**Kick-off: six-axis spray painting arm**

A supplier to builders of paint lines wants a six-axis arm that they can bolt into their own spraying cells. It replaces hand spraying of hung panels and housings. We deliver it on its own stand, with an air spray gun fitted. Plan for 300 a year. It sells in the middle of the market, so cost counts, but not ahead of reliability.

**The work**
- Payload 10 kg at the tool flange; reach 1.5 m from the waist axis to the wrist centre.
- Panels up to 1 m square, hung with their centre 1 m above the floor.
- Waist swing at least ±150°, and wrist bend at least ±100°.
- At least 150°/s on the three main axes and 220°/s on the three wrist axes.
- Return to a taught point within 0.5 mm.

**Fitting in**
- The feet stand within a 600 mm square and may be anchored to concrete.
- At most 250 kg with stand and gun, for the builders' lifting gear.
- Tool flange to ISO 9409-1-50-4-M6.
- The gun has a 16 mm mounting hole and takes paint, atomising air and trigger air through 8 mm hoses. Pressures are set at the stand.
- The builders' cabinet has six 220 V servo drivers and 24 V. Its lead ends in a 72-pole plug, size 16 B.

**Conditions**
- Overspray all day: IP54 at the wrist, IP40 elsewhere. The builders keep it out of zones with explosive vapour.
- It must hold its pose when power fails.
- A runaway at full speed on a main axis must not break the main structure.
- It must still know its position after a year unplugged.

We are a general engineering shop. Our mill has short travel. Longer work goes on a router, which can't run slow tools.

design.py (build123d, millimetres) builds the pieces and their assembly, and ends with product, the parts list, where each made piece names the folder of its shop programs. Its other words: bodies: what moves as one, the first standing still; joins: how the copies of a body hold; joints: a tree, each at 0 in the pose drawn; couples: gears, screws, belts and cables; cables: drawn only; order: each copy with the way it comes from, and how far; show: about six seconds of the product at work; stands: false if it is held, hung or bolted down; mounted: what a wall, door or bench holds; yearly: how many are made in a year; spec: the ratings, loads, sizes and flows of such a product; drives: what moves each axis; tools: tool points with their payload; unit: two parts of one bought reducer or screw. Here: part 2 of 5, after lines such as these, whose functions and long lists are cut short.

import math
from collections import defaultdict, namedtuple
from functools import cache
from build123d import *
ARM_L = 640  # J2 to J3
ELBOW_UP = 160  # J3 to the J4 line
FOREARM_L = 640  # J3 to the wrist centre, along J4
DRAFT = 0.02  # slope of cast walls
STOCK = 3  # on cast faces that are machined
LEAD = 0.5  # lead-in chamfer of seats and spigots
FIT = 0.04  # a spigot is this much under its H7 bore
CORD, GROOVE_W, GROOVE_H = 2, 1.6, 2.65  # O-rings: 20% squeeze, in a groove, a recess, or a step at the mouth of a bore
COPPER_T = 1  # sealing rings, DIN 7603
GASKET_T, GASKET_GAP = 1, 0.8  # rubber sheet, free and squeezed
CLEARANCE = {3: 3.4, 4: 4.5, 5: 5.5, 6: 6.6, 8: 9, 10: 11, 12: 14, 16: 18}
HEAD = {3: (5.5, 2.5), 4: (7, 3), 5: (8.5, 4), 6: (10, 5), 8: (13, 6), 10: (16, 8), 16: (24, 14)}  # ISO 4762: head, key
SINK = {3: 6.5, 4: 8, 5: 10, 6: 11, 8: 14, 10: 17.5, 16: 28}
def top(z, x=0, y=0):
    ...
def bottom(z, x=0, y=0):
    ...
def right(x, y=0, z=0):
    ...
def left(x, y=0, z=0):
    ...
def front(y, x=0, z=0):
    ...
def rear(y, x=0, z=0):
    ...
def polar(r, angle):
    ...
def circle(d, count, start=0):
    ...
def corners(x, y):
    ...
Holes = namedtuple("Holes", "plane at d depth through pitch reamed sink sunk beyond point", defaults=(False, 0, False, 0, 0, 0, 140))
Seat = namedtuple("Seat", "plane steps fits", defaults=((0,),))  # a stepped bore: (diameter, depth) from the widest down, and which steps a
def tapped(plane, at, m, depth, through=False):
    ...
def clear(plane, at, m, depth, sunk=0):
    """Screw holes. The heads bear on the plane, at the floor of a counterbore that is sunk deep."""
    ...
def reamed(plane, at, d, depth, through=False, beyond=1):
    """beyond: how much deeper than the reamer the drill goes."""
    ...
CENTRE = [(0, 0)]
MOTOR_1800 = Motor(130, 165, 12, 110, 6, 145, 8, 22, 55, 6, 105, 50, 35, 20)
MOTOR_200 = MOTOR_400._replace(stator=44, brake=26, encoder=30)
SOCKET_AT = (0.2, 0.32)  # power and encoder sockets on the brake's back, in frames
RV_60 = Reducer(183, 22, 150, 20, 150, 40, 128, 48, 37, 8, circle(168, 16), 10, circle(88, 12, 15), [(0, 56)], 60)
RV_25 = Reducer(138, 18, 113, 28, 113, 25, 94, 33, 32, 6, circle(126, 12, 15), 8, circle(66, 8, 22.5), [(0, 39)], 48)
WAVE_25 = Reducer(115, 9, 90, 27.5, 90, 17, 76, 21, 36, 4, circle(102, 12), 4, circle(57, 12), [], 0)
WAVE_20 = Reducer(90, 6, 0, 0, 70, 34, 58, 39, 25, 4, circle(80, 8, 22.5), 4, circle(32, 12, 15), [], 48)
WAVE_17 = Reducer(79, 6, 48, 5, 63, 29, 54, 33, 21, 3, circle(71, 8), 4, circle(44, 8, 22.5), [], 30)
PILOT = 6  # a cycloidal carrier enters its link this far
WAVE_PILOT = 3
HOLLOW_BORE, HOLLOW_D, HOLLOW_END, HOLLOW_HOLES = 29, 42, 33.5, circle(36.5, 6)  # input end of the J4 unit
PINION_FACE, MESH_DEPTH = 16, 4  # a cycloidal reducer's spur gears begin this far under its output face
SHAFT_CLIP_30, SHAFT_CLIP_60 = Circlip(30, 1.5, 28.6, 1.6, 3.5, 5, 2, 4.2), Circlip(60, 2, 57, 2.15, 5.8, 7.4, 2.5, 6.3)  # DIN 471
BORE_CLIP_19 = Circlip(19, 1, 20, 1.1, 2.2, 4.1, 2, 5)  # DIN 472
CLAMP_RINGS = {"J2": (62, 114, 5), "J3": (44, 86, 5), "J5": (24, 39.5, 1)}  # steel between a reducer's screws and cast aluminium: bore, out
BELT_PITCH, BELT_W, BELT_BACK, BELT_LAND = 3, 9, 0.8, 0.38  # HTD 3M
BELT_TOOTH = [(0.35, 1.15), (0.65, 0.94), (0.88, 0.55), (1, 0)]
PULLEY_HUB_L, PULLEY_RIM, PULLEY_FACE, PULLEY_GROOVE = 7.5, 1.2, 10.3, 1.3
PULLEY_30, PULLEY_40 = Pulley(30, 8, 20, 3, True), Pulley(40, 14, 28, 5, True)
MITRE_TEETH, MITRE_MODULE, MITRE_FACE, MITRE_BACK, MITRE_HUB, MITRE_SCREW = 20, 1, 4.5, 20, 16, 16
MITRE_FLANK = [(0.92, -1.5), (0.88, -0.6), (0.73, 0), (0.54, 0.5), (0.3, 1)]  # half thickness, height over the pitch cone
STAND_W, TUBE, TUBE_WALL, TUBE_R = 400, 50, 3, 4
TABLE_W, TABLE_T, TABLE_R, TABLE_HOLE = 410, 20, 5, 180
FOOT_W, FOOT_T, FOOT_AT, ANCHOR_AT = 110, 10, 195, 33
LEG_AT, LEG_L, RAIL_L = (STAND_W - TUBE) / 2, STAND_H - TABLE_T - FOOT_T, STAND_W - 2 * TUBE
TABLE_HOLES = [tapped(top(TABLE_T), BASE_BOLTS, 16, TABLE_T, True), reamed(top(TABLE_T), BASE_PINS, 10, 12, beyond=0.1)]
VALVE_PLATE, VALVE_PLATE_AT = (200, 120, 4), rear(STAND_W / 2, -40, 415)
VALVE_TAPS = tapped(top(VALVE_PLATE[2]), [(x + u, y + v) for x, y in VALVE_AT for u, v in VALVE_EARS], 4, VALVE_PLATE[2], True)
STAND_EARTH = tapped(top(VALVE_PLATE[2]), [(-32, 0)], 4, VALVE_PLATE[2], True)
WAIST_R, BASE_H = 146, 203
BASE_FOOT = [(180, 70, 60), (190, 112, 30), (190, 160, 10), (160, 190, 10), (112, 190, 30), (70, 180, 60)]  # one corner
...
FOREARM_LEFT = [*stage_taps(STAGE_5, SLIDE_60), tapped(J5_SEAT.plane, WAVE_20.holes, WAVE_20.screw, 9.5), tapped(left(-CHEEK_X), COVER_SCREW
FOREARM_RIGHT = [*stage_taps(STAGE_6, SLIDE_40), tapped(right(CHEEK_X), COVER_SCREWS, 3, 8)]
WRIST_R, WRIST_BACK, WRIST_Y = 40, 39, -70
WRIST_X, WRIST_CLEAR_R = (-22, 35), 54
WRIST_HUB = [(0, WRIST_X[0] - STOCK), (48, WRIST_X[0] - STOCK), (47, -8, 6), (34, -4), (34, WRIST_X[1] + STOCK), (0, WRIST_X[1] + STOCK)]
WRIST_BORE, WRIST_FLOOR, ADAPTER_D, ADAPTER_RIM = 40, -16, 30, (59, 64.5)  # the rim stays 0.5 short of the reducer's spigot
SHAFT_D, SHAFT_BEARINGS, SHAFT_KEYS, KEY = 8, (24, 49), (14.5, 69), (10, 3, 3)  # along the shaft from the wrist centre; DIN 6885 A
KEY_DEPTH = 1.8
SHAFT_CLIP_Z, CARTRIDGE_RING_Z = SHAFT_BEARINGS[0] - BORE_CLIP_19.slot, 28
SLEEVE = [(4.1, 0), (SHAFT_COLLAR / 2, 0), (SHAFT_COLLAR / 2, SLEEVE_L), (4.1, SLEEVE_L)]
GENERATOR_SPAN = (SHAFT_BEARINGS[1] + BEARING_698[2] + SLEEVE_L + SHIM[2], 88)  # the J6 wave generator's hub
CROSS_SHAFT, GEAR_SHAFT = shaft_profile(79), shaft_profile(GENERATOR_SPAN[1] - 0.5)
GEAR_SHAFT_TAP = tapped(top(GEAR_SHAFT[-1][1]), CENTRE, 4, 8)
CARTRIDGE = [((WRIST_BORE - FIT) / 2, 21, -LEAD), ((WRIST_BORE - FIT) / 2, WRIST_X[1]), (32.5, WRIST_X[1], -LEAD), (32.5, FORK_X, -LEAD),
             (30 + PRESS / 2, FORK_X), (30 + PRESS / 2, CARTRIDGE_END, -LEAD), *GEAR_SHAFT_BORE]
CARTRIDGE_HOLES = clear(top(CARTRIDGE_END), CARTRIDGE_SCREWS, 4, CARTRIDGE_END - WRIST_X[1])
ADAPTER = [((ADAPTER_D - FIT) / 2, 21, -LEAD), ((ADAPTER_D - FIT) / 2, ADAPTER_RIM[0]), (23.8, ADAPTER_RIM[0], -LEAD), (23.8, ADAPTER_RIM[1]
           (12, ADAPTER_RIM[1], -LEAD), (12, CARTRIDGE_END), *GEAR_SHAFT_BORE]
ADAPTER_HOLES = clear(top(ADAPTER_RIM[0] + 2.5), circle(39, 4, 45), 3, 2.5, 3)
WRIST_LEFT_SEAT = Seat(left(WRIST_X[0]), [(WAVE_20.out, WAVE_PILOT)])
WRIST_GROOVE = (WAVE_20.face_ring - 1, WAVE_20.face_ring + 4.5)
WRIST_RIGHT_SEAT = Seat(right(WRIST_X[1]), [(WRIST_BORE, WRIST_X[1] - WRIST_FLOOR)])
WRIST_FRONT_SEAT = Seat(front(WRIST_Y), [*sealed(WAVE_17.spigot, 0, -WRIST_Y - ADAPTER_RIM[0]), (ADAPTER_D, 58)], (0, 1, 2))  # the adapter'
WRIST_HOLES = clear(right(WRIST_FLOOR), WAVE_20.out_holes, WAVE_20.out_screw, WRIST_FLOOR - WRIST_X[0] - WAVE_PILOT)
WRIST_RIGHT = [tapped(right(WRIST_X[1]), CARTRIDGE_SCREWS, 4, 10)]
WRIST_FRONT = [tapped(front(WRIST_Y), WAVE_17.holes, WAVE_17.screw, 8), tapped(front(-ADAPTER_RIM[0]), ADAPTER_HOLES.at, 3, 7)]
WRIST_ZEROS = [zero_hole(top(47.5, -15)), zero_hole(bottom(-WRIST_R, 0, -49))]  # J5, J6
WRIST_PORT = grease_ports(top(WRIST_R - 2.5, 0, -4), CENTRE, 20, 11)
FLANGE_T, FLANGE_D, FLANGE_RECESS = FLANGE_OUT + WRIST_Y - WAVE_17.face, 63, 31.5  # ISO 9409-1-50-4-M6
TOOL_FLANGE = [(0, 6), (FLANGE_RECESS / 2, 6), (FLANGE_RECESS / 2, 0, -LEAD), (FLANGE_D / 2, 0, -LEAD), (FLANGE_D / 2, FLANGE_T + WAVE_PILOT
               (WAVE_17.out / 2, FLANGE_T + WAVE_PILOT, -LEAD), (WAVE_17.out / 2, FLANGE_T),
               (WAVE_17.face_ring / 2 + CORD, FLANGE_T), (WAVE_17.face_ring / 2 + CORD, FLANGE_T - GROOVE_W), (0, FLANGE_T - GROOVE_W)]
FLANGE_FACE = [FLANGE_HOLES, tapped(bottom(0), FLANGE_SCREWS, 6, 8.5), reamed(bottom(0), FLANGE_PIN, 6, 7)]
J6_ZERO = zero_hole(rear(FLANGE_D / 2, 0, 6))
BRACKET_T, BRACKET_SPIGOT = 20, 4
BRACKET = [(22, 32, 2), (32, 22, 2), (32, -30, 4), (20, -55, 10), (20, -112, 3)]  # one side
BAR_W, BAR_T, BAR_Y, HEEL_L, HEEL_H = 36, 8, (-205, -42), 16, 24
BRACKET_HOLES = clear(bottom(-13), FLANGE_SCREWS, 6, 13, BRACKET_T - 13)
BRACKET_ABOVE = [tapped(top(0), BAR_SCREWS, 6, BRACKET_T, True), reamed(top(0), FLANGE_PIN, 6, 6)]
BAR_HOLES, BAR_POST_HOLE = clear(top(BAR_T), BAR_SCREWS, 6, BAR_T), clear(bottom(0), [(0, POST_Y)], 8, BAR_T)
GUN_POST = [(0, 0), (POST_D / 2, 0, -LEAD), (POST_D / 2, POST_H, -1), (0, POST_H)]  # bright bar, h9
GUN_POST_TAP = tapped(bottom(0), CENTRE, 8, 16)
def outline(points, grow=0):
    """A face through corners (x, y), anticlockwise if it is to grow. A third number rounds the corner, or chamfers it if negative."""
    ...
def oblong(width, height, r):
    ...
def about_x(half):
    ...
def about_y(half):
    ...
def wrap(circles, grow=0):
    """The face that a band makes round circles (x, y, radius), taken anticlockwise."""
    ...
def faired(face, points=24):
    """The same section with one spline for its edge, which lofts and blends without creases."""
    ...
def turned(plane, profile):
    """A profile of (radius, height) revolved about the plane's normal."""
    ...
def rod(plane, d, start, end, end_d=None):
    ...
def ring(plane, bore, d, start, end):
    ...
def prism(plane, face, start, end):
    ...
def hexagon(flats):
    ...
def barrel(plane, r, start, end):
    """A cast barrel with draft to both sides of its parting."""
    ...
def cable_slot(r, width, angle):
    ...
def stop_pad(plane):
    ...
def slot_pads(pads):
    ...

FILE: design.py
def stop_bar_pockets():
    """Outline and depth under the base's rim: for the cover, for the bar to bend in, and for its root."""
    mouth = STOP_BAR_Y[0]
    return [(Pos(0, (mouth + end) / 2) * oblong(width, end - mouth, 6.5), depth) for width, end, depth in (
        (STOP_COVER[0] + 1, STOP_COVER_Y + STOP_COVER[1] / 2 + 0.5, STOP_COVER[2]), (STOP_RELIEF_W, STOP_ROOT_Y, BASE_H - STOP_BAR_Z), (STOP_BAR_W + STOP_PLAY, STOP_BAR_Y[1] + 0.5, BASE_H - STOP_BAR_Z))]


def flat_ring(bore, outside, thickness, holes=(), m=0):
    with BuildPart() as flat:
        with BuildSketch():
            Circle(outside / 2)
            Circle(bore / 2, mode=Mode.SUBTRACT)
            if holes:
                with Locations(holes):
                    Circle(CLEARANCE[m] / 2, mode=Mode.SUBTRACT)
        extrude(amount=thickness)
    return flat.part


def flat_gasket(outside, inside, holes, m, eye=0):
    """eye: the diameter of the rubber round screws that stand inside the rim."""
    with BuildPart() as gasket:
        with BuildSketch():
            add(outside)
            add(inside, mode=Mode.SUBTRACT)
            with Locations(holes):
                if eye:
                    Circle(eye / 2)
                Circle(CLEARANCE[m] / 2, mode=Mode.SUBTRACT)
            add(outside, mode=Mode.INTERSECT)
        extrude(amount=GASKET_T)
    return gasket.part


def spots(holes):
    return [holes.plane.location * Pos(*p) for p in holes.at]


def drill_size(holes):
    """Diameter of the drill, and how deep its full width goes."""
    if holes.pitch:
        return round(holes.d - holes.pitch + 0.01, 1), holes.depth + (0 if holes.through else 1.7 * holes.pitch)
    if holes.reamed:
        return holes.d - 0.2, holes.depth + (0 if holes.through else holes.beyond)
    return holes.d, holes.depth


def lead_ins(seat):
    """Diameter and depth of the mouth of each fit that has room for a chamfer."""
    above = [(math.inf, 0), *seat.steps]
    return [(seat.steps[k][0], above[k][1]) for k in seat.fits if above[k][0] - seat.steps[k][0] > 6]


def cutters(features):
    """The metal that holes and seats take away."""
    for feature in features:
        if isinstance(feature, Seat):
            profile, mouth = [(0, 0)], 0
            for d, depth in feature.steps:
                profile += [(d / 2 + LEAD, -mouth), (d / 2, -mouth - LEAD)] if (d, mouth) in lead_ins(feature) else [(d / 2, -mouth)]
                profile, mouth = profile + [(d / 2, -depth)], depth
            yield turned(feature.plane, profile + [(0, -mouth)])
            continue
        drill, reach = drill_size(feature)
        profile = [(0, feature.sunk), (feature.sink / 2, feature.sunk), (feature.sink / 2, 0)] if feature.sink else [(0, 0.2), (feature.d / 2, 0.2)]
        profile += [(feature.d / 2, 0)] * bool(feature.sink)
        if feature.through:
            profile += [(feature.d / 2, -feature.depth - 0.2), (0, -feature.depth - 0.2)]
        else:
            profile += [(feature.d / 2, -feature.depth), (drill / 2, -feature.depth), (drill / 2, -reach), (0, -reach - drill / 2 / math.tan(math.radians(feature.point / 2)))]
        tool = turned(Plane.XY, list(dict.fromkeys(profile)))
        yield from (spot * tool for spot in spots(feature))


def as_cast(seat, beyond=4):
    """A seat's steps as its core leaves them: smaller by the stock all round, and open at the far end."""
    steps = [(d - 2 * STOCK, depth - STOCK) for (d, depth), (below, _) in zip(seat.steps, [*seat.steps[1:], (0, 0)]) if d - below > 13]
    return [*steps[:-1], (steps[-1][0], seat.steps[-1][1] + beyond)]


def cored(seat, beyond):
    profile, mouth = [(0, 10)], -10
    for d, depth in as_cast(seat, beyond):
        profile, mouth = profile + [(d / 2, -mouth), (d / 2, -depth)], depth
    return turned(seat.plane, profile + [(0, -mouth)])


def machine(*features):
    """Cuts holes and seats in the piece that is being built."""
    for feature in features:
        add(list(cutters([feature])), mode=Mode.SUBTRACT)


def face_off(plane, d, stock=2 * STOCK):
    add(rod(plane, d, 0, stock), mode=Mode.SUBTRACT)


# ================================================================ stand
def stand_tube(length):
    with BuildPart() as tube:
        with BuildSketch():
            RectangleRounded(TUBE, TUBE, TUBE_R)
            RectangleRounded(TUBE - 2 * TUBE_WALL, TUBE - 2 * TUBE_WALL, TUBE_R - TUBE_WALL, mode=Mode.SUBTRACT)
        extrude(amount=length)
    return tube.part


def make_leg():
    return stand_tube(LEG_L)


def make_rail():
    return stand_tube(RAIL_L)


def make_top_plate():
    with BuildPart() as plate:
        with BuildSketch():
            RectangleRounded(TABLE_W, TABLE_W, TABLE_R)
            Circle(TABLE_HOLE / 2, mode=Mode.SUBTRACT)  # way to the J1 grease inlet
        extrude(amount=TABLE_T)
        machine(*TABLE_HOLES)
    return plate.part


def make_foot():
    with BuildPart() as foot:
        with BuildSketch():
            RectangleRounded(FOOT_W, FOOT_W, 4)
            with Locations((ANCHOR_AT, 0)):
                Circle(CLEARANCE[12] / 2, mode=Mode.SUBTRACT)
        extrude(amount=FOOT_T)
    return foot.part


def make_valve_plate():
    with BuildPart() as plate:
        with BuildSketch():
            RectangleRounded(*VALVE_PLATE[:2], 6)
        extrude(amount=VALVE_PLATE[2])
        machine(VALVE_TAPS, STAND_EARTH)
    return plate.part


# ================================================================ base
@cache
def base_skin():
    foot = [(*tuple(Vector(x, y).rotate(Axis.Z, turn))[:2], r) for turn in range(0, 360, 90) for x, y, r in BASE_FOOT]
    with BuildPart() as box:  # connector box
        loft([top(z, 0, 160) * outline([(x, y, 8) for x, y in corners(BOX_W / 2 - 2 * DRAFT * z, BOX_Y + 5.5 - 160 - DRAFT * z)]) for z in (-STOCK, BOX_H)])
        fillet(box.edges().group_by(Axis.Z)[-1], 6)
    with BuildPart() as skin:
        loft([top(z) * outline(foot, -2 * DRAFT * z) for z in (-STOCK, BASE_FOOT_T)])
        fillet(skin.edges().group_by(Axis.Z)[-1], 3)
        add(turned(Plane.XY, BASE_CONE))
        fillet([e for e in skin.edges().filter_by(GeomType.CIRCLE) if e.is_closed and abs(e.center().Z - BASE_FOOT_T) < 0.1], 6)
        for turn in range(0, 360, 90):  # bolt pads
            loft([Rot(0, 0, turn) * (top(z) * outline(BASE_PAD, grow)) for z, grow in ((BASE_FOOT_T - 6, -1), (BASE_PAD_T + 2, -3))])
        add(box.part)
        loft([top(z, 0, STOP_COVER_Y) * oblong(*(size + 2 * DRAFT * (BASE_H - z) for size in STOP_BOSS[:2]), STOP_BOSS[2]) for z in (BOX_H - 8, BASE_H + STOCK)])
    return skin.part


@cache
def base_room():
    with BuildPart() as room:
        add(turned(Plane.XY, BASE_WELL))
        add(turned(Plane.XY, BASE_CELLAR))
        add(prism(PANEL_AT, oblong(*BOX_WINDOW, 6), TROUGH[2][0] + 7 - BOX_Y, 12))
    return room.part


def make_base():
    with BuildPart() as base:
        add(base_skin())
        add(base_room(), mode=Mode.SUBTRACT)
        for plane in (bottom(0), top(BASE_H), PANEL_AT):
            split(bisect_by=plane, keep=Keep.BOTTOM)
        for pocket, depth in stop_bar_pockets():
            add(prism(top(BASE_H), pocket, -depth, 1), mode=Mode.SUBTRACT)
        machine(DECK_SEAT, *BASE_UNDER, *BASE_ABOVE, *BASE_BEHIND, J1_ZERO)
    return base.part


def make_stop_bar():
    with BuildPart() as bar:
        extrude(outline(about_y(STOP_BAR)), STOP_BAR_H)
        machine(STOP_BAR_HOLES)
    return bar.part


def make_stop_cover():
    with BuildPart() as cover:
        with BuildSketch():
            with Locations((0, STOP_COVER_Y)):
                RectangleRounded(*STOP_COVER[:2], 6)
            with Locations(STOP_SCREWS):
                Circle(CLEARANCE[10] / 2, mode=Mode.SUBTRACT)
        extrude(amount=STOP_COVER[2])
    return cover.part


def make_plate_gasket():
    return flat_gasket(oblong(*PANEL[:2], 6), oblong(*BOX_WINDOW, 6), PANEL_SCREWS, 5)


def make_connector_plate():
    with BuildPart() as plate:
        with BuildSketch():
            RectangleRounded(*PANEL[:2], 6)
            with Locations(INLET_AT):
                RectangleRounded(*INLET_CUT, 3, mode=Mode.SUBTRACT)
            with Locations(PANEL_SCREWS):
                Circle(CLEARANCE[5] / 2, mode=Mode.SUBTRACT)
        extrude(amount=PANEL[2])
        machine(*PANEL_TAPS)
    return plate.part


def make_cell_retainer():
    half, t = STRAP_SPAN / 2, STRAP_T
    section = about_y([(half, STRAP_H, t), (half, 0, 2 * t), (STRAP_EAR, 0), (STRAP_EAR, t), (half + t, t, t), (half + t, STRAP_H + t, 2 * t)])
    with BuildPart() as strap:
        extrude(front(0) * outline(section), STRAP_W / 2, both=True)
        machine(clear(top(t), circle(2 * STRAP_SCREW, 2), 3, t))
    return strap.part


def make_cell_pad():
    with BuildPart() as pad:
        with BuildSketch():
            RectangleRounded(STRAP_SPAN - 6, STRAP_W - 2, 2)
        extrude(amount=PAD_T)
    return pad.part


def make_cable_guide():
    with BuildPart() as guide:
        with BuildSketch(mode=Mode.PRIVATE) as gap:
            Circle(HORN_R)
            with Locations((-HORN_END, 0)):
                Rectangle(GUIDE_R[1], 2 * GUIDE_R[1], align=Align.MIN)
            Polygon((0, 0), *(polar(2 * GUIDE_R[1], 90 + side * GUIDE_GAP) for side in (-1, 1)), align=None, mode=Mode.INTERSECT)
        with BuildSketch() as sketch:
            Circle(GUIDE_R[1])
            Circle(GUIDE_R[0], mode=Mode.SUBTRACT)
            add(gap.sketch, mode=Mode.SUBTRACT)
            fillet(sketch.vertices().filter_by_position(Axis.Y, GUIDE_R[0] / 2, GUIDE_R[1]), 4)
            with Locations(GUIDE_POSTS):
                Circle(STANDOFF_D / 2, mode=Mode.SUBTRACT)
            with Locations(TURRET_SCREWS):
                Circle(SINK[8] / 2 + 0.5, mode=Mode.SUBTRACT)
        extrude(amount=GUIDE_T)
        machine(GUIDE_HOLE)
    return guide.part


def tongue_outline():
    low, high = TIE_UP - TONGUE_NOTCH / 2, TIE_UP + TONGUE_NOTCH / 2
    return outline(about_y([(TONGUE_W / 2, 0), (TONGUE_W / 2, low), (TONGUE_NECK / 2, low), (TONGUE_NECK / 2, high), (TONGUE_W / 2, high), (TONGUE_W / 2, TONGUE_H, 3)]))


def make_tie_bracket():
    t = TONGUE_T
    with BuildPart() as bracket:
        extrude(right(0) * outline([(0, 0, 2 * t), (0, TONGUE_H), (-t, TONGUE_H), (-t, t, t), (-TONGUE_FOOT, t), (-TONGUE_FOOT, 0)]), TONGUE_W / 2, both=True)
        add(prism(front(0), tongue_outline(), 0, TONGUE_FOOT), mode=Mode.INTERSECT)
        machine(TONGUE_HOLES)
    return bracket.part


def clip_groove(plane, clip):
    add(ring(plane, *sorted((clip.groove, 2 * clip.d - clip.groove)), 0, clip.slot), mode=Mode.SUBTRACT)


def turned_piece(profile, *features):
    with BuildPart() as piece:
        revolve(Plane.XZ * outline(profile), Axis.Z)
        machine(*features)
    return piece.part


# ================================================================ turret
def waist_outline():
    """The rim, blended into the dowel's boss."""
    pin, far = Vector(TURRET_PIN[0]), WAIST_R + PIN_BLEND
    angle = math.degrees(math.acos((far ** 2 + pin.length ** 2 - (PIN_BOSS + PIN_BLEND) ** 2) / (2 * far * pin.length)))
    centres = [Vector(polar(far, side * angle - 90)) for side in (1, -1)]
    rim, boss = [c * (WAIST_R / far) for c in centres], [pin + (c - pin).normalized() * PIN_BOSS for c in centres]
    with BuildSketch() as sketch:
        with BuildLine():
            ThreePointArc(rim[0], (0, WAIST_R), rim[1])
            RadiusArc(rim[1], boss[1], PIN_BLEND)
            RadiusArc(boss[1], boss[0], -PIN_BOSS)
            RadiusArc(boss[0], rim[0], PIN_BLEND)
        make_face()
    return sketch.face()


def make_waist_plate():
    with BuildPart() as plate:
        revolve(Plane.XZ * outline(WAIST_PLATE), Axis.Z)
        add(prism(Plane.XY, waist_outline(), WAIST_Z - 1, WAIST_TOP + 1), mode=Mode.INTERSECT)
        add(prism(Plane.XY, cable_slot(*WAIST_SLOT), WAIST_Z, WAIST_TOP), mode=Mode.SUBTRACT)
        add(prism(WAIST_LUG_AT, oblong(*WAIST_POCKET), 0, LUG_SUNK), mode=Mode.SUBTRACT)
        machine(*WAIST_ABOVE, *WAIST_UNDER, *WAIST_DRAINS, WAIST_PORT, WAIST_ZERO)
    return plate.part


def make_waist_wiper():
    return flat_ring(*WIPER)


def spacer_outline():
    return oblong(MOTOR_1800.frame, MOTOR_1800.frame, SPACER_CORNER)


def make_motor_spacer():
    with BuildPart() as spacer:
        revolve(Plane.XZ * outline(MOTOR_SPACER), Axis.Z)
        add(prism(Plane.XY, spacer_outline(), -SPACER_T, 2 * SPACER_T), mode=Mode.INTERSECT)
        machine(SPACER_HOLES)
    return spacer.part


def lid_outline(r, flat):
    with BuildSketch() as sketch:
        Circle(r)
        split(bisect_by=front(-flat), keep=Keep.BOTTOM)
        fillet(sketch.vertices().group_by(Axis.Y)[0], 10)
    return sketch.face()


def neck_sections(grow):
    return [top(z) * faired(wrap([(0, nose, nose_r), (0, back, back_r)], grow), 16) for z, nose, nose_r, back, back_r in NECK]


@cache
def turret_skin():
    shoulder = barrel(right(0, *SHOULDER), BARREL_R, RIM_X - STOCK, CAP_X + STOCK)
    with BuildPart() as neck:
        loft(neck_sections(0))
        add(rod(front(0, 0, NECK_TOP - NECK_CROWN), 2 * NECK_CROWN, -STAND_W, STAND_W), mode=Mode.INTERSECT)
        fillet(neck.faces().sort_by(Axis.Z)[-1].edges(), NECK_EDGE)
    with BuildPart() as skin:
        add(neck.part)
        add(shoulder)
        fillet(new_edges(neck.part, shoulder, combined=skin.part), NECK_BLEND)
        loft([right(x) * wrap(CAP_OUTLINE, (CAP_X - x) * DRAFT) for x in (0, CAP_X + STOCK)])
        add(turned(Plane.XY, TURRET_RING))
        add(turned(top(0, 0, BRIM_BACK), TURRET_BRIM))
        add(turned(top(0, *TURRET_PIN[0]), [(0, TURRET_Z - STOCK), (PIN_BOSS, TURRET_Z - STOCK), (PIN_BOSS, PIN_BOSS_TOP, 8), (0, PIN_BOSS_TOP)]))
        add(prism(top(LID_Z), lid_outline(*LID), -LID_COLLAR, 0))
        add(rod(TURRET_GLAND.plane, GLAND_BOSS + 8, -30, STOCK, GLAND_BOSS))
        add([stop_pad(plane) for plane in J2_STOPS])
    return skin.part


@cache
def turret_room():
    axis = right(0, *SHOULDER)
    with BuildPart() as room:
        loft(neck_sections(-TURRET_WALL))
        split(bisect_by=top(LID_Z - LID_COLLAR), keep=Keep.BOTTOM)
        add(ring(top(TURRET_Z), TURRET_PILOT - 4, 2 * WAIST_R, 0, 22), mode=Mode.SUBTRACT)  # bolting ring
        add(rod(top(TURRET_Z), TURRET_PILOT - 4, -10, 8))
        add(rod(axis, 2 * BARREL_R - 6, RIM_X, J2_MOTOR_X + STOCK), mode=Mode.SUBTRACT)  # the reducer's housing
        loft([right(x) * wrap(CAP_OUTLINE, (CAP_X - x) * DRAFT - TURRET_WALL + 1) for x in (TURRET_WALL, CAP_X + 10)])
        add(rod(axis, 2 * (BARREL_R - 12), J2_MOTOR_X + STOCK, TURRET_WALL))
        add([turned(right(CAP_X, *p), [(0, -36), (1, -36), (7, -18), (7, 12), (0, 12)]) for p in CAP_SCREWS], mode=Mode.SUBTRACT)
        add(prism(top(LID_Z), lid_outline(*LID_OPENING), -LID_COLLAR - 8, 10))
        add(cored(J2_SEAT, 12))
    return room.part


def make_turret():
    with BuildPart() as turret:
        add(turret_skin())
        add(turret_room(), mode=Mode.SUBTRACT)
        split(bisect_by=bottom(TURRET_Z), keep=Keep.BOTTOM)
        face_off(right(CAP_X, *SHOULDER), 2 * BARREL_R)
        add(prism(right(CAP_X), wrap(CAP_OUTLINE, 2), 0, 30), mode=Mode.SUBTRACT)
        face_off(J2_SEAT.plane, 2 * BARREL_R + 40)
        face_off(TURRET_GLAND.plane, GLAND_BOSS + 4)
        slot_pads(J2_STOPS)
        machine(TURRET_SEAT, J2_SEAT, J2_MOTOR_SEAT, J2_FILLER, *TURRET_UNDER, *TURRET_LEFT, *TURRET_RIGHT, *TURRET_ABOVE, *TURRET_STOP_TAPS, J2_ZERO)
    return turret.part


def make_turret_lid():
    with BuildPart() as lid:
        with BuildSketch():
            add(lid_outline(*LID))
            with Locations(LID_SCREWS):
                Circle(CLEARANCE[5] / 2, mode=Mode.SUBTRACT)
        extrude(amount=LID_T)
    return lid.part


def make_lid_gasket():
    with BuildPart() as gasket:
        with BuildSketch():
            add(lid_outline(*LID))
            add(lid_outline(LID_OPENING[0], LID_OPENING[1] - 4), mode=Mode.SUBTRACT)
            with Locations(LID_SCREWS):
                Circle(CLEARANCE[5] / 2, mode=Mode.SUBTRACT)
        extrude(amount=LID_GASKET_T)
    return gasket.part


def cap_casting(shape, sides, room, screws=(), ways=()):
    """Skin and room of a cup on z = 0, with stock under its rim. Each screw sits at the foot of a groove that opens toward its way."""
    height = sides[-1][0]
    with BuildPart() as hollow:
        loft([top(z) * shape(grow) for z, grow in [(-STOCK - 1, room[0][1] + 0.1), *room[1:]]], ruled=True)
        for p in screws:
            add(rod(top(0, *p), CAP_GROOVE + 7, -STOCK - 2, height, CAP_GROOVE + 12), mode=Mode.SUBTRACT)
    with BuildPart() as cap:
        loft([top(z) * shape(grow) for z, grow in [(-STOCK, sides[0][1] + 0.1), *sides[1:]]], ruled=True)
        fillet([e for e in cap.edges() if e.bounding_box().size.Z < 0.1 and e.center().Z > 10], 4)
        for (x, y), way in zip(screws, ways):
            groove = [(x, y, CAP_GROOVE / 2), (x + polar(20, way)[0], y + polar(20, way)[1], CAP_GROOVE / 2)]
            loft([top(z) * wrap(groove, z * DRAFT) for z in (9.5, height + 1)], mode=Mode.SUBTRACT)
    return cap.part, hollow.part


def shoulder_cap_casting():
    return cap_casting(lambda grow: wrap(CAP_OUTLINE, grow), CAP_SIDES, CAP_ROOM, CAP_SCREWS, [way for k, way in CAP_SCREW_WAYS])


def faced_cap(casting, holes):
    skin, room = casting
    with BuildPart() as cap:
        add(skin)
        add(room, mode=Mode.SUBTRACT)
        split(bisect_by=Plane.XY, keep=Keep.TOP)
        machine(holes)
    return cap.part


def make_shoulder_cap():
    return faced_cap(shoulder_cap_casting(), CAP_HOLES)


def make_shoulder_gasket():
    return flat_gasket(wrap(CAP_OUTLINE), wrap(CAP_OUTLINE, 1 - TURRET_WALL), CAP_SCREWS, 5, 14)


def stop_section(size):
    """A block or lug from its end. Its foot clears the round corners of its slot."""
    return outline(about_y([(size[1] / 2, 0, -STOP_EDGE), (size[1] / 2, size[2])]))


def make_stop_block():
    with BuildPart() as block:
        with BuildSketch():
            with Locations((BLOCK[0] / 2 - BLOCK_NOSE, 0)):
                RectangleRounded(*BLOCK[:2], 1)
        extrude(amount=BLOCK[2])
        extrude(right(0) * stop_section(BLOCK), BLOCK[0], both=True, mode=Mode.INTERSECT)
        machine(BLOCK_HOLES)
    return block.part


def make_stop_lug():
    with BuildPart() as lug:
        extrude(right(0) * stop_section(LUG), LUG[0] / 2, both=True)
        machine(LUG_HOLES)
    return lug.part


def make_shoulder_clamp_ring():
    return flat_ring(*CLAMP_RINGS["J2"], RV_60.out_holes, RV_60.out_screw)


def make_elbow_clamp_ring():
    return flat_ring(*CLAMP_RINGS["J3"], RV_25.out_holes, RV_25.out_screw)


def make_wrist_clamp_ring():
    return flat_ring(*CLAMP_RINGS["J5"], WAVE_20.out_holes, WAVE_20.out_screw)


def make_stop_buffer():
    with BuildPart() as buffer:
        with BuildSketch():
            RectangleRounded(*BUFFER[:2], 1.5)
        extrude(amount=BUFFER[2])
    return buffer.part

# ================================================================ lower arm
def bowed(section):
    return turned(BOW, [(BOW_R - p[0], *p[1:]) for p in section])


def cover_strip(inner, outer, width, margin=0):
    """A piece of the bow between two radii, as long as the arm's cover."""
    start = Pos(BOW.origin) * Rot(0, ARM_COVER_ARC[0] - margin, 0) * Pos(-(inner + outer) / 2, 0)
    with BuildPart() as strip:
        with BuildSketch(Plane(start)):
            Rectangle(outer - inner, width)
        revolve(axis=Axis(BOW.origin, BOW.z_dir), revolution_arc=ARM_COVER_ARC[1] - ARM_COVER_ARC[0] + 2 * margin)
    return strip.part


@cache
def arm_skin():
    with BuildSketch() as side:
        Circle(HUB_R[0])
        with Locations((0, ARM_L)):
            Circle(HUB_R[1])
        Polygon(*about_y([(BEAM_HALF[0], 0), (BEAM_HALF[1], ARM_L)]), align=None)
        fillet([v for v in side.vertices() if 20 < v.Y < ARM_L - 20], BEAM_BLEND)
    with BuildPart() as hollow_side:
        add(bowed(BEAM_INSIDE))
        add([prism(right(0, 0, z), Face(Wire.make_circle(r)), 2 * BOW_X, 0) for z, r in zip((0, ARM_L), HUB_R)], mode=Mode.SUBTRACT)
    with BuildPart() as skin:
        add(prism(right(0), side.face(), BOW_X - 20, HUB_X + STOCK))
        add(bowed(BEAM_OUTSIDE), mode=Mode.INTERSECT)
        walls = [e for f in skin.faces() if abs(f.normal_at().X) < 0.001 for e in f.edges()]
        fillet([e for e in skin.edges() if e in walls and e.bounding_box().max.X < HUB_X - 50], BEAM_EDGE)
        add(hollow_side.part, mode=Mode.SUBTRACT)
        add(cover_strip(BOW_R - 8, ARM_COVER_R, ARM_COVER_W + 2, 0.05))  # land for the cover
        add([stop_pad(plane) for plane in J3_STOPS])
    return skin.part


@cache
def arm_room():
    with BuildSketch() as window:
        for z, r, tail in zip((0, ARM_L), POCKET_R, POCKET_TAIL):
            add(wrap([(0, z, r), (0, tail, WINDOW_HALF - 2)]))
        with Locations((0, ARM_L / 2)):
            Rectangle(2 * WINDOW_HALF, ARM_L)
    with BuildPart() as channel:
        add(bowed(CHANNEL))
        add(prism(Plane.XY, oblong(-4 * BOW_X, 4 * HUB_R[0], 1), 20, ARM_L - 15), mode=Mode.INTERSECT)
        split(bisect_by=right(WEB_X[0] - STOCK - 2), keep=Keep.BOTTOM)
    with BuildPart() as room:
        add(prism(right(0), window.face(), BOW_X - 20, HUB_X))
        add(bowed([(-8, -110), (-8, 110), (50, 110), (50, -110)]), mode=Mode.INTERSECT)
        add(channel.part)
        for (z, unit, web), r in zip(ARM_HUBS, POCKET_R):
            add(turned(left(web - STOCK, 0, z), [(0, 0), (r - 2, 0, 5), (r - 1, 60), (0, 60)]))
    return room.part - [rod(tap.plane, 30, -30, 2, 20) for tap in ARM_CLIP_TAPS]


def make_lower_arm():
    with BuildPart() as arm:
        add(arm_skin())
        add(prism(ARM_POCKET_AT, oblong(*ARM_POCKET), -LUG[0] - 1.5, 2 * STOCK), mode=Mode.SUBTRACT)
        add(arm_room(), mode=Mode.SUBTRACT)
        split(bisect_by=right(HUB_X), keep=Keep.BOTTOM)
        slot_pads(J3_STOPS)
        for tap in ARM_CLIP_TAPS:
            face_off(tap.plane, 26)
        machine(*ARM_SEATS, *ARM_SPOTS, *ARM_HOLES, *ARM_PORTS, *ARM_PINS, *ARM_CLIP_TAPS, *ARM_STOP_TAPS, *ARM_COVER_TAPS, *ARM_ZEROS)
    return arm.part


def make_arm_cover():
    with BuildPart() as cover:
        add(cover_strip(ARM_COVER_R, ARM_COVER_R + ARM_COVER_T, ARM_COVER_W))
        machine(*(clear(plane.offset(ARM_COVER_T), CENTRE, 5, ARM_COVER_T) for plane in ARM_COVER_SPOTS))
    return cover.part


# ================================================================ elbow
@cache
def elbow_skin():
    drum, neck = barrel(right(0), ELBOW_R, RIM_X - STOCK, SLANT_X + 40), turned(Plane.XY, ELBOW_NECK)
    with BuildPart() as box:
        loft([front(y) * outline(section) for y, section in ELBOW_BOX], ruled=True)
        for side in (-DRAFT, DRAFT):
            split(bisect_by=Plane((0, ELBOW_BOX[0][0] + 0.1, 0), z_dir=(side, -1, 0)), keep=Keep.BOTTOM)
    with BuildPart() as skin:
        add(drum)
        add(neck)
        fillet(new_edges(drum, neck, combined=skin.part), ELBOW_BLEND)
        split(bisect_by=ELBOW_CAP_AT.offset(STOCK), keep=Keep.BOTTOM)
        add(box.part)
        loft([ELBOW_PAD_AT.offset(z) * oblong(ELBOW_PAD[0] + wider, ELBOW_PAD[1] + wider, 3) for z, wider in ((-4, 8), (2.5, 0))])
        add(rod(front(NOSE_Y, 0, ELBOW_UP), 2 * NOSE_R[1], -32, STOCK, 2 * NOSE_R[0]))
        loft([ELBOW_LUG_LEAN * (right(x, 0, ELBOW_LUG_TOP - 14) * oblong(ELBOW_LUG_W + wider, 28 + wider, 2)) for x, wider in ((RIM_X + 1, 0), (-55, 2))])  # J3 stop lug
        add(rod(ELBOW_GLAND.plane, GLAND_BOSS + 8, -22, STOCK, GLAND_BOSS))
        add(rod(ELBOW_CLIP_TAP.plane, 34, -8, 0, 18))
    return skin.part


@cache
def elbow_room():
    with BuildPart() as box:
        loft([front(y) * outline(section, -ELBOW_WALL) for y, section in ELBOW_BOX], ruled=True)
        split(bisect_by=front(J4_SEAT_Y + J4_SEAT_L), keep=Keep.BOTTOM)
        split(bisect_by=rear(BULKHEAD_Y - BULKHEAD_T), keep=Keep.BOTTOM)
    with BuildPart() as room:
        add(turned(Plane.XY, [(0, 20), (56, 20), (50, 110), (0, 110)]))
        add(rod(right(0), 2 * ELBOW_R - 8, RIM_X, J3_MOTOR_X + STOCK), mode=Mode.SUBTRACT)  # the reducer's housing
        add(rod(right(0), 2 * (ELBOW_R - ELBOW_WALL), J3_MOTOR_X + STOCK, SLANT_X + 35, 2 * (ELBOW_R - ELBOW_WALL) - 5))
        add([turned(Plane(spot), [(0, -24), (3, -24), (8, -14), (8, 6), (0, 6)]) for spot in spots(ELBOW_CAP_TAPS)], mode=Mode.SUBTRACT)
        add(box.part)
        add(cored(J3_SEAT, 12))
        add(cored(J4_SEAT, 4))
    return room.part


def make_elbow_housing():
    with BuildPart() as housing:
        add(elbow_skin())
        add(elbow_room(), mode=Mode.SUBTRACT)
        for plane in (left(RIM_X), front(NOSE_Y), rear(BULKHEAD_Y)):
            split(bisect_by=plane, keep=Keep.BOTTOM)
        face_off(ELBOW_CAP_AT, 2 * ELBOW_R + 12)
        add(prism(STAGE_4, oblong(*J4_WINDOW, 4.5), -BULKHEAD_T - 1, 1), mode=Mode.SUBTRACT)
        machine(J3_SEAT, J3_MOTOR_SEAT, J3_FILLER, J4_SEAT, TUBE_SEAT, *ELBOW_LEFT, *ELBOW_RIGHT, *ELBOW_FRONT, *ELBOW_BEHIND, ELBOW_CAP_TAPS, ELBOW_CLIP_TAP, *ELBOW_ZEROS)
    return housing.part


def elbow_cap_casting():
    into = ELBOW_CAP_AT.location.inverse()
    with BuildPart() as hollow:
        loft([into * (right(min(x, ELBOW_CAP[-1][0] - CAP_WALL), 0, z) * Face(Wire.make_circle(r - CAP_WALL))) for x, z, r in ELBOW_CAP], ruled=True)
        add([rod(top(0, *p), 13, -STOCK - 2, 70, 14) for p in ELBOW_CAP_SCREWS], mode=Mode.SUBTRACT)
    with BuildPart() as cap:
        loft([into * (right(x, 0, z) * Face(Wire.make_circle(r))) for x, z, r in ELBOW_CAP], ruled=True)
        fillet(cap.faces().filter_by(GeomType.PLANE).sort_by(Axis.Z)[-1].edges(), 3)
        split(bisect_by=top(-STOCK), keep=Keep.TOP)
    return cap.part, hollow.part


def make_elbow_cap():
    return faced_cap(elbow_cap_casting(), ELBOW_CAP_HOLES)


def make_elbow_gasket():
    return flat_gasket(wrap(ELBOW_GASKET), wrap(ELBOW_GASKET, -ELBOW_WALL), ELBOW_CAP_SCREWS, 4, 14)


def rear_cover_casting():
    return cap_casting(lambda grow: outline(REAR_OUTLINE, grow), REAR_SIDES, REAR_ROOM, REAR_SCREWS, REAR_SCREW_WAYS)


def make_rear_cover():
    return faced_cap(rear_cover_casting(), REAR_HOLES)


def make_rear_gasket():
    return flat_gasket(outline(REAR_OUTLINE), outline(REAR_OUTLINE, -CAP_WALL - 1), REAR_SCREWS, 5, CAP_GROOVE + 7)


def make_drive_tube():
    with BuildPart() as tube:
        revolve(Plane.XZ * outline(DRIVE_TUBE), Axis.Z)
        clip_groove(top(TUBE_CLIP_Z), SHAFT_CLIP_30)
        with BuildSketch(TUBE_KEY_SEAT):
            SlotOverall(*KEY[:2])
        extrude(amount=KEY[2], mode=Mode.SUBTRACT)
        machine(DRIVE_TUBE_HOLES)
    return tube.part


def make_roll_hub():
    return turned_piece(J4_HUB, *J4_HUB_FRONT, J4_ZERO)


def make_guard_tube():
    with BuildPart() as tube:
        with BuildSketch():
            Circle(GUARD_D / 2)
            Circle(GUARD_D / 2 - GUARD_WALL, mode=Mode.SUBTRACT)
        extrude(amount=GUARD_END - ROOT_Y + 4)
    return tube.part


def motor_slide(slide):
    with BuildPart() as plate:
        with BuildSketch():
            add(outline(about_x(slide.outline)))
            with Locations(slide.slots):
                SlotCenterToCenter(SLIDE_PLAY, CLEARANCE[4], mode=Mode.SUBTRACT)
        extrude(amount=SLIDE_T)
        machine(slide_seat(slide), slide_taps(slide))
    return plate.part


def slide_seat(slide):
    return Seat(bottom(0), [(slide.motor.spigot, SLIDE_T + 0.5)])


def slide_taps(slide):
    return tapped(top(SLIDE_T), circle(slide.motor.pcd, 4, 45), slide.motor.screw, SLIDE_T, True)


def make_large_motor_slide():
    return motor_slide(SLIDE_60)


def make_small_motor_slide():
    return motor_slide(SLIDE_40)


def make_tension_block():
    with BuildPart() as block:
        with BuildSketch():
            RectangleRounded(*TENSIONER[:2], 1)
        extrude(amount=TENSIONER[2])
        machine(TENSIONER_HOLES, TENSIONER_TAP)
    return block.part


# ================================================================ forearm and wrist
def fork_gap(behind=0):
    """The room between the cheeks, seen from the side."""
    return outline(about_x([(-FOREARM_L - 80, FORK_ROOT[-1][1]), *((y + behind - FOREARM_L, z, 10) for y, z in FORK_ROOT[::-1])]))


@cache
def forearm_skin():
    with BuildPart() as skin:
        loft([front(y) * faired(oblong(2 * w, 2 * h, r)) for y, w, h, r in FOREARM_NECK])
        add(turned(front(ROOT_Y), [(0, -ROOT_STOCK), (ROOT_R, -ROOT_STOCK), (ROOT_R, ROOT_T + 1, 2), (0, ROOT_T + 12)]))
        flute = wrap([(0, FLUTE_R + FLUTE_W / 2, FLUTE_W / 2), (0, ROOT_R + 10, FLUTE_W)])
        add([prism(front(0), Rot(0, 0, 60 * k) * flute, ROOT_T + 1.5 - ROOT_Y, -FLUTE_END) for k in range(len(ROOT_SCREWS))], mode=Mode.SUBTRACT)
        add(prism(right(0), wrap(CHEEK), -CHEEK_X - STOCK, CHEEK_X + STOCK))
        add(prism(right(0), fork_gap(), -FORK_X, FORK_X), mode=Mode.SUBTRACT)
        add(turned(right(0, -FOREARM_L), [(0, -FLOOR_X), (BOSS_R + 2, -FLOOR_X), (BOSS_R - 1, BOSS_X, 2), (0, BOSS_X)]))
    return skin.part


@cache
def forearm_room():
    with BuildPart() as room:
        loft([front(y) * faired(oblong(2 * w, 2 * h, r)) for y, w, h, r in FOREARM_ROOM])
        add(prism(right(0), fork_gap(FORK_WALL), -CHEEK_X, CHEEK_X), mode=Mode.SUBTRACT)
        add(prism(right(0), outline(about_x(MOTOR_WINDOW)), -CHEEK_X, CHEEK_X))
        for side in (right(0), left(0)):  # belt pockets
            add(prism(side, wrap(CHEEK, -CHEEK_RIM), FLOOR_X + 2, CHEEK_X + 10))
        add(cored(J5_SEAT, 4))
        add(cored(SUPPORT_SEAT, 4))
    return room.part


def make_forearm():
    with BuildPart() as arm:
        add(forearm_skin())
        add(forearm_room(), mode=Mode.SUBTRACT)
        for plane in (rear(ROOT_Y), right(CHEEK_X), left(-CHEEK_X)):
            split(bisect_by=plane, keep=Keep.BOTTOM)
        for side in (right(0), left(0)):
            add(prism(side, wrap(CHEEK, -CHEEK_RIM - 0.5), FLOOR_X, FLOOR_X + STOCK), mode=Mode.SUBTRACT)
        for stage, size in MOTOR_WAYS:
            add(prism(stage, oblong(*size), -MOTOR_WAY_DEPTH, 1), mode=Mode.SUBTRACT)
        machine(ROOT_SEAT, J5_SEAT, SUPPORT_SEAT, ROOT_HOLES, ROOT_PIN_HOLE, *FOREARM_LEFT, *FOREARM_RIGHT, J5_ZERO)
    return arm.part


def belt_cover_casting():
    return cap_casting(lambda grow: wrap(CHEEK, grow), COVER_SIDES, COVER_ROOM)


def make_belt_cover():
    return faced_cap(belt_cover_casting(), COVER_HOLES)


def make_cover_gasket():
    return flat_gasket(wrap(CHEEK), wrap(CHEEK, -CHEEK_RIM), COVER_SCREWS, 3)


@cache
def wrist_skin():
    with BuildPart() as skin:
        add(turned(front(0), [(0, -WRIST_BACK - 3), (WRIST_R, -WRIST_BACK, 9), (WRIST_R, STOCK - WRIST_Y), (0, STOCK - WRIST_Y)]))
        add(rod(left(WRIST_X[0]), 2 * (WRIST_CLEAR_R - 2), STOCK, 30), mode=Mode.SUBTRACT)
        add(turned(right(0), WRIST_HUB))
    return skin.part


@cache
def wrist_room():
    with BuildPart() as room:
        add(rod(right(0), WRIST_BORE - 2 * STOCK, WRIST_FLOOR + STOCK, WRIST_R + 8))
        add(rod(front(0), 19, 0, 10 - WRIST_Y))
    return room.part


def make_wrist_body():
    with BuildPart() as body:
        add(wrist_skin())
        add(wrist_room(), mode=Mode.SUBTRACT)
        split(bisect_by=front(WRIST_Y), keep=Keep.BOTTOM)
        face_off(left(WRIST_X[0]), 2 * WRIST_CLEAR_R, 30)
        face_off(right(WRIST_X[1]), 2 * WRIST_CLEAR_R, 30)
        machine(WRIST_LEFT_SEAT, WRIST_RIGHT_SEAT, WRIST_FRONT_SEAT, WRIST_HOLES, *WRIST_RIGHT, *WRIST_FRONT, WRIST_PORT, *WRIST_ZEROS)
        add(ring(right(WRIST_X[0] + WAVE_PILOT), *WRIST_GROOVE, 0, GROOVE_W), mode=Mode.SUBTRACT)
    return body.part


def make_bevel_cartridge():
    with BuildPart() as cartridge:
        revolve(Plane.XZ * outline(CARTRIDGE), Axis.Z)
        add(ring(top(CARTRIDGE_RING_Z), WRIST_BORE - 2 * GROOVE_W, WRIST_BORE, -GROOVE_H / 2, GROOVE_H / 2), mode=Mode.SUBTRACT)
        clip_groove(top(FLOOR_X), SHAFT_CLIP_60)
        clip_groove(top(SHAFT_CLIP_Z), BORE_CLIP_19)
        machine(CARTRIDGE_HOLES)
    return cartridge.part


def make_wrist_adapter():
    with BuildPart() as adapter:
        revolve(Plane.XZ * outline(ADAPTER), Axis.Z)
        clip_groove(top(SHAFT_CLIP_Z), BORE_CLIP_19)
        machine(ADAPTER_HOLES)
    return adapter.part


def key_seat(along):
    return Plane((SHAFT_D / 2 - KEY_DEPTH, 0, along), (0, 0, 1), (1, 0, 0))


def keyed_shaft(profile, *features):
    with BuildPart() as shaft:
        revolve(Plane.XZ * outline(profile), Axis.Z)
        with BuildSketch(*(key_seat(z) for z in SHAFT_KEYS)):
            SlotOverall(*KEY[:2])
        extrude(amount=KEY[2], mode=Mode.SUBTRACT)
        machine(*features)
    return shaft.part


def make_cross_shaft():
    return keyed_shaft(CROSS_SHAFT)


def make_gear_shaft():
    return keyed_shaft(GEAR_SHAFT, GEAR_SHAFT_TAP)


def make_shaft_sleeve():
    return turned_piece(SLEEVE)


def make_tool_flange():
    return turned_piece(TOOL_FLANGE, *FLANGE_FACE, J6_ZERO)


def make_gun_bracket():
    with BuildPart() as bracket:
        extrude(outline(about_y(BRACKET)), BRACKET_T, dir=(0, 0, -1))
        add(turned(Plane.XY, [(0, 0), ((FLANGE_RECESS - FIT) / 2, 0), ((FLANGE_RECESS - FIT) / 2, BRACKET_SPIGOT, -LEAD), (0, BRACKET_SPIGOT)]))
        machine(BRACKET_HOLES, *BRACKET_ABOVE)
    return bracket.part


def make_gun_bar():
    with BuildPart() as bar:
        with BuildSketch():
            with Locations((0, sum(BAR_Y) / 2)):
                RectangleRounded(BAR_W, BAR_Y[1] - BAR_Y[0], 3)
        extrude(amount=HEEL_H)
        with Locations((0, BAR_Y[1] - HEEL_L, BAR_T)):
            Box(BAR_W, BAR_Y[1] - BAR_Y[0], HEEL_H, align=(Align.CENTER, Align.MAX, Align.MIN), mode=Mode.SUBTRACT)
        machine(BAR_HOLES, BAR_POST_HOLE)
    return bar.part


def make_gun_post():
    return turned_piece(GUN_POST, GUN_POST_TAP)


# ================================================================ bought: motors, reducers, belts, gears
def motor_section(motor):
    with BuildSketch() as section:
        Rectangle(motor.frame, motor.frame)
        with Locations(corners(motor.frame / 2, motor.frame / 2)):  # the way for the flange's screws
            notch = motor.frame - motor.pcd * math.sqrt(0.5) + HEAD[motor.screw][0] + 2
            RectangleRounded(notch, notch, motor.screw / 2, mode=Mode.SUBTRACT)
    return section.face()


def motor_sockets(motor):
    x, y = (share * motor.frame for share in SOCKET_AT)
    return Holes(bottom(-motor.stator - motor.brake), [(-x, y), (x, y)], motor.plug, 7, pitch=1)


def motor_holes(motor):
    return clear(bottom(-motor.flange), circle(motor.pcd, 4, 45), motor.screw, motor.flange)


def motor_stator(motor):
    with BuildPart() as stator:
        with BuildSketch():
            Rectangle(motor.frame, motor.frame)
            Circle(motor.corner / 2, mode=Mode.INTERSECT)
        extrude(amount=-motor.flange)
        add(prism(Plane.XY, motor_section(motor), -motor.stator, -motor.flange))
        add(turned(Plane.XY, [(0, 0), ((motor.spigot - FIT) / 2, 0), ((motor.spigot - FIT) / 2, motor.lip, -LEAD), (0, motor.lip)]))
        add(rod(Plane.XY, motor.frame * 0.6 + 1, 8 - motor.stator, -motor.flange), mode=Mode.SUBTRACT)
        Hole(motor.shaft / 2 + 0.1)
        machine(motor_holes(motor))
    return stator.part


def shaft_end_tap(motor):
    return tapped(top(motor.reach), CENTRE if motor.shaft > 14 else [], 6, 16)


def motor_rotor(motor):
    with BuildPart() as rotor:
        add(turned(Plane.XY, [(0, -motor.stator - 12), (motor.shaft / 2, -motor.stator - 12), (motor.shaft / 2, motor.reach, -LEAD), (0, motor.reach)]))
        add(rod(Plane.XY, motor.frame * 0.6, 8.3 - motor.stator, -motor.flange - 0.3))  # magnets
        add(rod(top(-motor.stator), motor.frame * 0.55, -12, -6))  # brake disc
        with BuildSketch(Plane((0, 0, motor.reach * 0.65), (0, 0, 1), (1, 0, 0))):  # key, DIN 6885 A
            SlotOverall(motor.reach * 0.55, motor.key)
        extrude(amount=motor.shaft / 2 + 0.4 * motor.key)
        if shaft_end_tap(motor).at:
            machine(shaft_end_tap(motor))
    return rotor.part


def motor_brake(motor):
    with BuildPart() as brake:
        add(prism(top(-motor.stator), motor_section(motor), -motor.brake, 0))
        add([rod(Plane(spot), motor.plug + 2, -10, 0) for spot in spots(motor_sockets(motor))])
        add(rod(top(-motor.stator), motor.frame * 0.55 + 1, -12.5, 0), mode=Mode.SUBTRACT)
        machine(motor_sockets(motor))
    return brake.part


def motor_encoder(motor):
    low, high = -0.46 * motor.frame, SOCKET_AT[1] * motor.frame - motor.plug / 2 - 2
    with BuildPart() as encoder:
        with BuildSketch(bottom(-motor.stator - motor.brake, 0, (low + high) / 2)):
            RectangleRounded(0.52 * motor.frame, high - low, 0.12 * motor.frame)
        extrude(amount=motor.encoder)
        fillet(encoder.edges().group_by(Axis.Z)[0], 2)
    return encoder.part


def plug_outlet(thread):
    return Plane((0, thread + 3, thread + 3), (1, 0, 0), (0, 1, 0))


def motor_plug(thread):
    """A keyed angle plug with a threaded ring."""
    with BuildPart() as plug:
        add(turned(Plane.XY, [(0, -5), (thread / 2, -5, -LEAD), (thread / 2, 0), (thread / 2 + 1.3, 0), (thread / 2 + 1.3, 7, -LEAD), (thread / 2 + 0.3, 7), (thread / 2 + 0.3, 1.5 * thread + 3.5, 2), (0, 1.5 * thread + 3.5)]))
        add(rod(plug_outlet(thread), thread - 2, -thread - 3, 0))
    return plug.part


def case_holes(unit):
    return clear(top(unit.flange) if unit.spigot else bottom(0), unit.holes, unit.screw, unit.flange)


def output_taps(unit):
    return tapped(top(unit.face), unit.out_holes, unit.out_screw, 1.8 * unit.out_screw)


def reducer_case(unit):
    """The ring with the pins or the circular spline, and the outer race of the output bearing."""
    below = [(unit.out / 2 + 0.3, -unit.below), ((unit.spigot - FIT) / 2, -unit.below, -LEAD), ((unit.spigot - FIT) / 2, 0)]
    race = [(unit.out / 2 + 0.3, unit.above), (unit.out / 2 + 0.3, unit.above - 4), (unit.out / 2 + 2.8, unit.above - 6.5), (unit.out / 2 + 0.3, unit.above - 9)]
    if not unit.dowel:
        below, race = [(unit.bore / 2, -unit.below), *below[1:] * bool(unit.spigot)], race + [(unit.out / 2 + 0.3, 2), (unit.bore / 2, 2)]
    return turned_piece([*below, (unit.od / 2, 0, -LEAD), (unit.od / 2, unit.flange, -LEAD), ((unit.body - FIT) / 2, unit.flange), ((unit.body - FIT) / 2, unit.above, -LEAD), *race], case_holes(unit))


def reducer_output(unit):
    r, foot = (unit.out - FIT) / 2, -unit.below - 1.5 if unit.dowel else 2.3
    low, high = (unit.face - (PILOT + side * GROOVE_H) / 2 for side in (1, -1))
    groove = [(r, low), (unit.out / 2 - GROOVE_W, low), (unit.out / 2 - GROOVE_W, high), (r, high)]
    profile = [(unit.bore / 2, foot), (r, foot), (r, unit.above - 8.9), (r + 2.4, unit.above - 6.5), (r, unit.above - 4.1), *groove * bool(unit.dowel),
               (r, unit.face, -LEAD), (unit.bore / 2, unit.face, -LEAD)]
    return turned_piece(profile, output_taps(unit), *[reamed(top(unit.face), unit.dowel, 8, 10)] * bool(unit.dowel))


def keyway(bore, key, start, end):
    """DIN 6885: D10 wide, for an h9 key."""
    add(prism(top(0, (bore / 2 + 0.45 * key) / 2), outline(corners((bore / 2 + 0.45 * key) / 2, (key + FIT) / 2)), start, end), mode=Mode.SUBTRACT)


def input_pinion(pinion, motor):
    with BuildPart() as gear:
        add(turned(Plane.XY, [((motor.shaft + FIT) / 2, pinion.start, -LEAD), (pinion.hub / 2, pinion.start), (pinion.hub / 2, pinion.neck, -2), (pinion.stem / 2, pinion.neck),
                              (pinion.stem / 2, pinion.tip, -LEAD), (0, pinion.tip), (0, motor.reach), ((motor.shaft + FIT) / 2, motor.reach)]))
        with BuildSketch(top(pinion.tip)):  # tooth gaps
            with PolarLocations(pinion.stem / 2, 14):
                Polygon((0.5, -1.9), (0.5, 1.9), (-2.2, 0.5), (-2.2, -0.5), align=None)
        extrude(amount=-PINION_FACE, mode=Mode.SUBTRACT)
        keyway(motor.shaft, motor.key, pinion.start, motor.reach)
        machine(clear(top(pinion.head), CENTRE, 6, pinion.head - motor.reach, pinion.tip - pinion.head))
    return gear.part

HOLLOW_TAPS = tapped(bottom(-HOLLOW_END), HOLLOW_HOLES, 3, 4.8)


def make_hollow_wave_generator():
    neck, shoulder = WAVE_25.bore / 2 - 0.2, -WAVE_25.below - 0.4
    return turned_piece([(HOLLOW_BORE / 2, -HOLLOW_END), ((HOLLOW_D - FIT) / 2, -HOLLOW_END, -LEAD), ((HOLLOW_D - FIT) / 2, shoulder), (neck, shoulder),
                         (neck, WAVE_25.face + 1, -LEAD), (HOLLOW_BORE / 2, WAVE_25.face + 1)], HOLLOW_TAPS._replace(through=True))


def make_shaft_wave_generator():
    r, end = WAVE_20.bore / 2 - 0.2, WAVE_20.flange - MOTOR_200.reach + 2
    with BuildPart() as generator:
        add(turned(Plane.XY, [(0, end), (PULLEY_40.bore / 2, end, -LEAD), (PULLEY_40.bore / 2, 0), (r, 0), (r, 26, -LEAD), (0, 26)]))
        with BuildSketch(Plane((0, 0, end / 2), (0, 0, 1), (1, 0, 0))):
            SlotOverall(16, PULLEY_40.key)
        extrude(amount=PULLEY_40.bore / 2 + 0.4 * PULLEY_40.key)
    return generator.part


def make_keyed_wave_generator():
    start, end = (z + WRIST_Y for z in GENERATOR_SPAN)
    with BuildPart() as generator:
        add(turned(Plane.XY, [((SHAFT_D + FIT) / 2, start, -LEAD), (WAVE_17.bore / 2 - 0.2, start, -LEAD), (WAVE_17.bore / 2 - 0.2, end), ((SHAFT_D + FIT) / 2, end)]))
        keyway(SHAFT_D, KEY[1], start, end)
    return generator.part


def pitch_radius(pulley):
    return pulley.teeth * BELT_PITCH / math.tau


def hub_taps(bore, hub, z, angles):
    return [tapped(Plane(Rot(0, 0, angle) * right(hub / 2, 0, z).location), CENTRE, 4, (hub - bore) / 2 + 0.6, True) for angle in angles]


def pulley_taps(pulley):
    return hub_taps(pulley.bore, pulley.hub, PULLEY_HUB_L / 2, (120, 240))


def pulley_name(pulley):
    return f"Pulley {pulley.teeth}" if pulley.flanged else f"Plain pulley {pulley.teeth}"


def timing_pulley(pulley):
    r = pitch_radius(pulley) - BELT_LAND
    with BuildPart() as wheel:
        add(rod(Plane.XY, pulley.hub, 0, PULLEY_HUB_L + PULLEY_RIM))
        with BuildSketch(top(PULLEY_HUB_L + PULLEY_RIM)):
            Circle(r)
            with PolarLocations(r, pulley.teeth):
                Polygon(*about_x([(0.2, 1.1), (-0.6, 0.98), (-PULLEY_GROOVE, 0.5)]), align=None, mode=Mode.SUBTRACT)
        extrude(amount=PULLEY_FACE)
        if pulley.flanged:
            add([rod(top(PULLEY_HUB_L + z), 2 * r + 4, 0, PULLEY_RIM) for z in (0, PULLEY_RIM + PULLEY_FACE)])
        Hole((pulley.bore + FIT) / 2)
        if pulley.key:
            keyway(pulley.bore, pulley.key, 0, 30)
        machine(*pulley_taps(pulley))
    return wheel.part


def belt_lean(belt):
    return math.asin((pitch_radius(belt.small) - pitch_radius(belt.large)) / belt.centres)


def on_belt(belt, s, h):
    """The point s along the loop, clockwise from the top of the motor's pulley, and h outside the pitch line."""
    r1, r2, a = pitch_radius(belt.small), pitch_radius(belt.large), belt_lean(belt)
    run, bend = belt.centres * math.cos(a), r2 * (math.pi - 2 * a)
    if s < run:
        return (r1 + h) * math.sin(a) + s * math.cos(a), (r1 + h) * math.cos(a) - s * math.sin(a)
    if s < run + bend:
        x, y = polar(r2 + h, math.degrees(math.pi / 2 - a - (s - run) / r2))
        return belt.centres + x, y
    s -= run + bend
    if s < run:
        return belt.centres + (r2 + h) * math.sin(a) - s * math.cos(a), -(r2 + h) * math.cos(a) - s * math.sin(a)
    return polar(r1 + h, math.degrees(a - math.pi / 2 - (s - run) / r1))


def timing_belt(belt):
    tooth = [(-u, depth) for u, depth in BELT_TOOTH[::-1]] + BELT_TOOTH
    back = wrap([(0, 0, pitch_radius(belt.small)), (belt.centres, 0, pitch_radius(belt.large))], BELT_BACK)
    teeth = Wire.make_polygon([on_belt(belt, (k + 0.5) * BELT_PITCH + u, -BELT_LAND - depth) for k in range(belt.teeth) for u, depth in tooth])
    with BuildPart() as loop:
        extrude(Face(back.outer_wire(), [teeth]), BELT_W, dir=(0, 0, 1))
    return loop.part


MITRE_TAPS = hub_taps(SHAFT_D, MITRE_HUB, MITRE_SCREW, (180,))


def make_mitre_gear():
    """The pitch cone's apex is the origin."""
    r, side = MITRE_TEETH * MITRE_MODULE / 2, math.sqrt(0.5)
    toe, root = 1 - MITRE_FACE * side / r, 1.25 * MITRE_MODULE * side
    heel = [Vector(r + h * side, w, r - h * side) for w, h in about_y(MITRE_FLANK)]
    with BuildPart() as tooth:
        loft([Face(Wire.make_polygon([p * k for p in heel])) for k in (toe, 1)])
    with BuildPart() as gear:
        add(turned(Plane.XY, [(0, (r + root) * toe), ((r - root) * toe, (r + root) * toe), (r - root, r + root), (MITRE_HUB / 2, 2 * r - MITRE_HUB / 2), (MITRE_HUB / 2, MITRE_BACK, -LEAD), (0, MITRE_BACK)]))
        with PolarLocations(0, MITRE_TEETH):
            add(tooth.part)
        Hole((SHAFT_D + FIT) / 2, 2 * MITRE_BACK)
        keyway(SHAFT_D, KEY[1], 0, MITRE_BACK)
        machine(*MITRE_TAPS)
    return gear.part


# ================================================================ bought: standard parts
def socket(plane, flats, depth):
    add(prism(plane, hexagon(flats), -depth, 0), mode=Mode.SUBTRACT)


def cap_screw(m, length):
    with BuildPart() as screw:
        revolve(Plane.XZ * outline([(0, -length), (m / 2, -length, -0.1 * m), (m / 2, 0), (HEAD[m][0] / 2, 0), (HEAD[m][0] / 2, m, -0.1 * m), (0, m)]), Axis.Z)
        socket(top(m), HEAD[m][1], 0.55 * m)
    return screw.part


def make_button_screw():
    with BuildPart() as screw:  # ISO 7380, M5 x 12
        revolve(Plane.XZ * outline([(0, -12), (2.5, -12, -LEAD), (2.5, 0), (4.75, 0), (4.75, 0.4), (3.2, 2.75, 2.5), (0, 2.75)]), Axis.Z)
        socket(top(2.75), 3, 2)
    return screw.part


def make_set_screw():
    with BuildPart() as screw:  # ISO 4026, M4 x 4
        revolve(Plane.XZ * outline([(0, -4), (2, -4, -LEAD), (2, 0), (0, 0)]), Axis.Z)
        socket(top(0), 2, 1.5)
    return screw.part


def make_grease_plug():
    with BuildPart() as plug:  # DIN 908, M10 x 1
        revolve(Plane.XZ * outline([(0, -8), (5, -8, -LEAD), (5, 0), (7, 0), (7, 3, -LEAD), (0, 3)]), Axis.Z)
        socket(top(3), 5, 5)
    return plug.part


def make_filler_plug():
    with BuildPart() as plug:  # DIN 906, M10 x 1; the thread tapers 1 in 16
        revolve(Plane.XZ * outline([(0, -8), (5, -8, -LEAD), (5, 0), (0, 0)]), Axis.Z)
        socket(top(0), 5, 4)
    return plug.part


def copper_ring(m):
    return turned_piece([(m / 2 + 0.1, 0), (m / 2 + 2, 0), (m / 2 + 2, COPPER_T), (m / 2 + 0.1, COPPER_T)])


def make_lock_nut():
    with BuildPart() as nut:  # ISO 4035, M4
        extrude(hexagon(7), 2)
        Hole(2)
    return nut.part


def make_floor_anchor():
    with BuildPart() as anchor:  # M12 stud with nut and washer; its 80 mm in the floor are left off
        add(turned(Plane.XY, [(0, -FOOT_T), (6, -FOOT_T), (6, 0), (12, 0), (12, 2.5), (6, 2.5), (6, 22, -1), (0, 22)]))
        add(prism(top(2.5), hexagon(18), 0, 10.8))
    return anchor.part


def dowel(d, length):
    return turned_piece([(0, 0), (d / 2, 0, -LEAD), (d / 2, length, -LEAD), (0, length)])
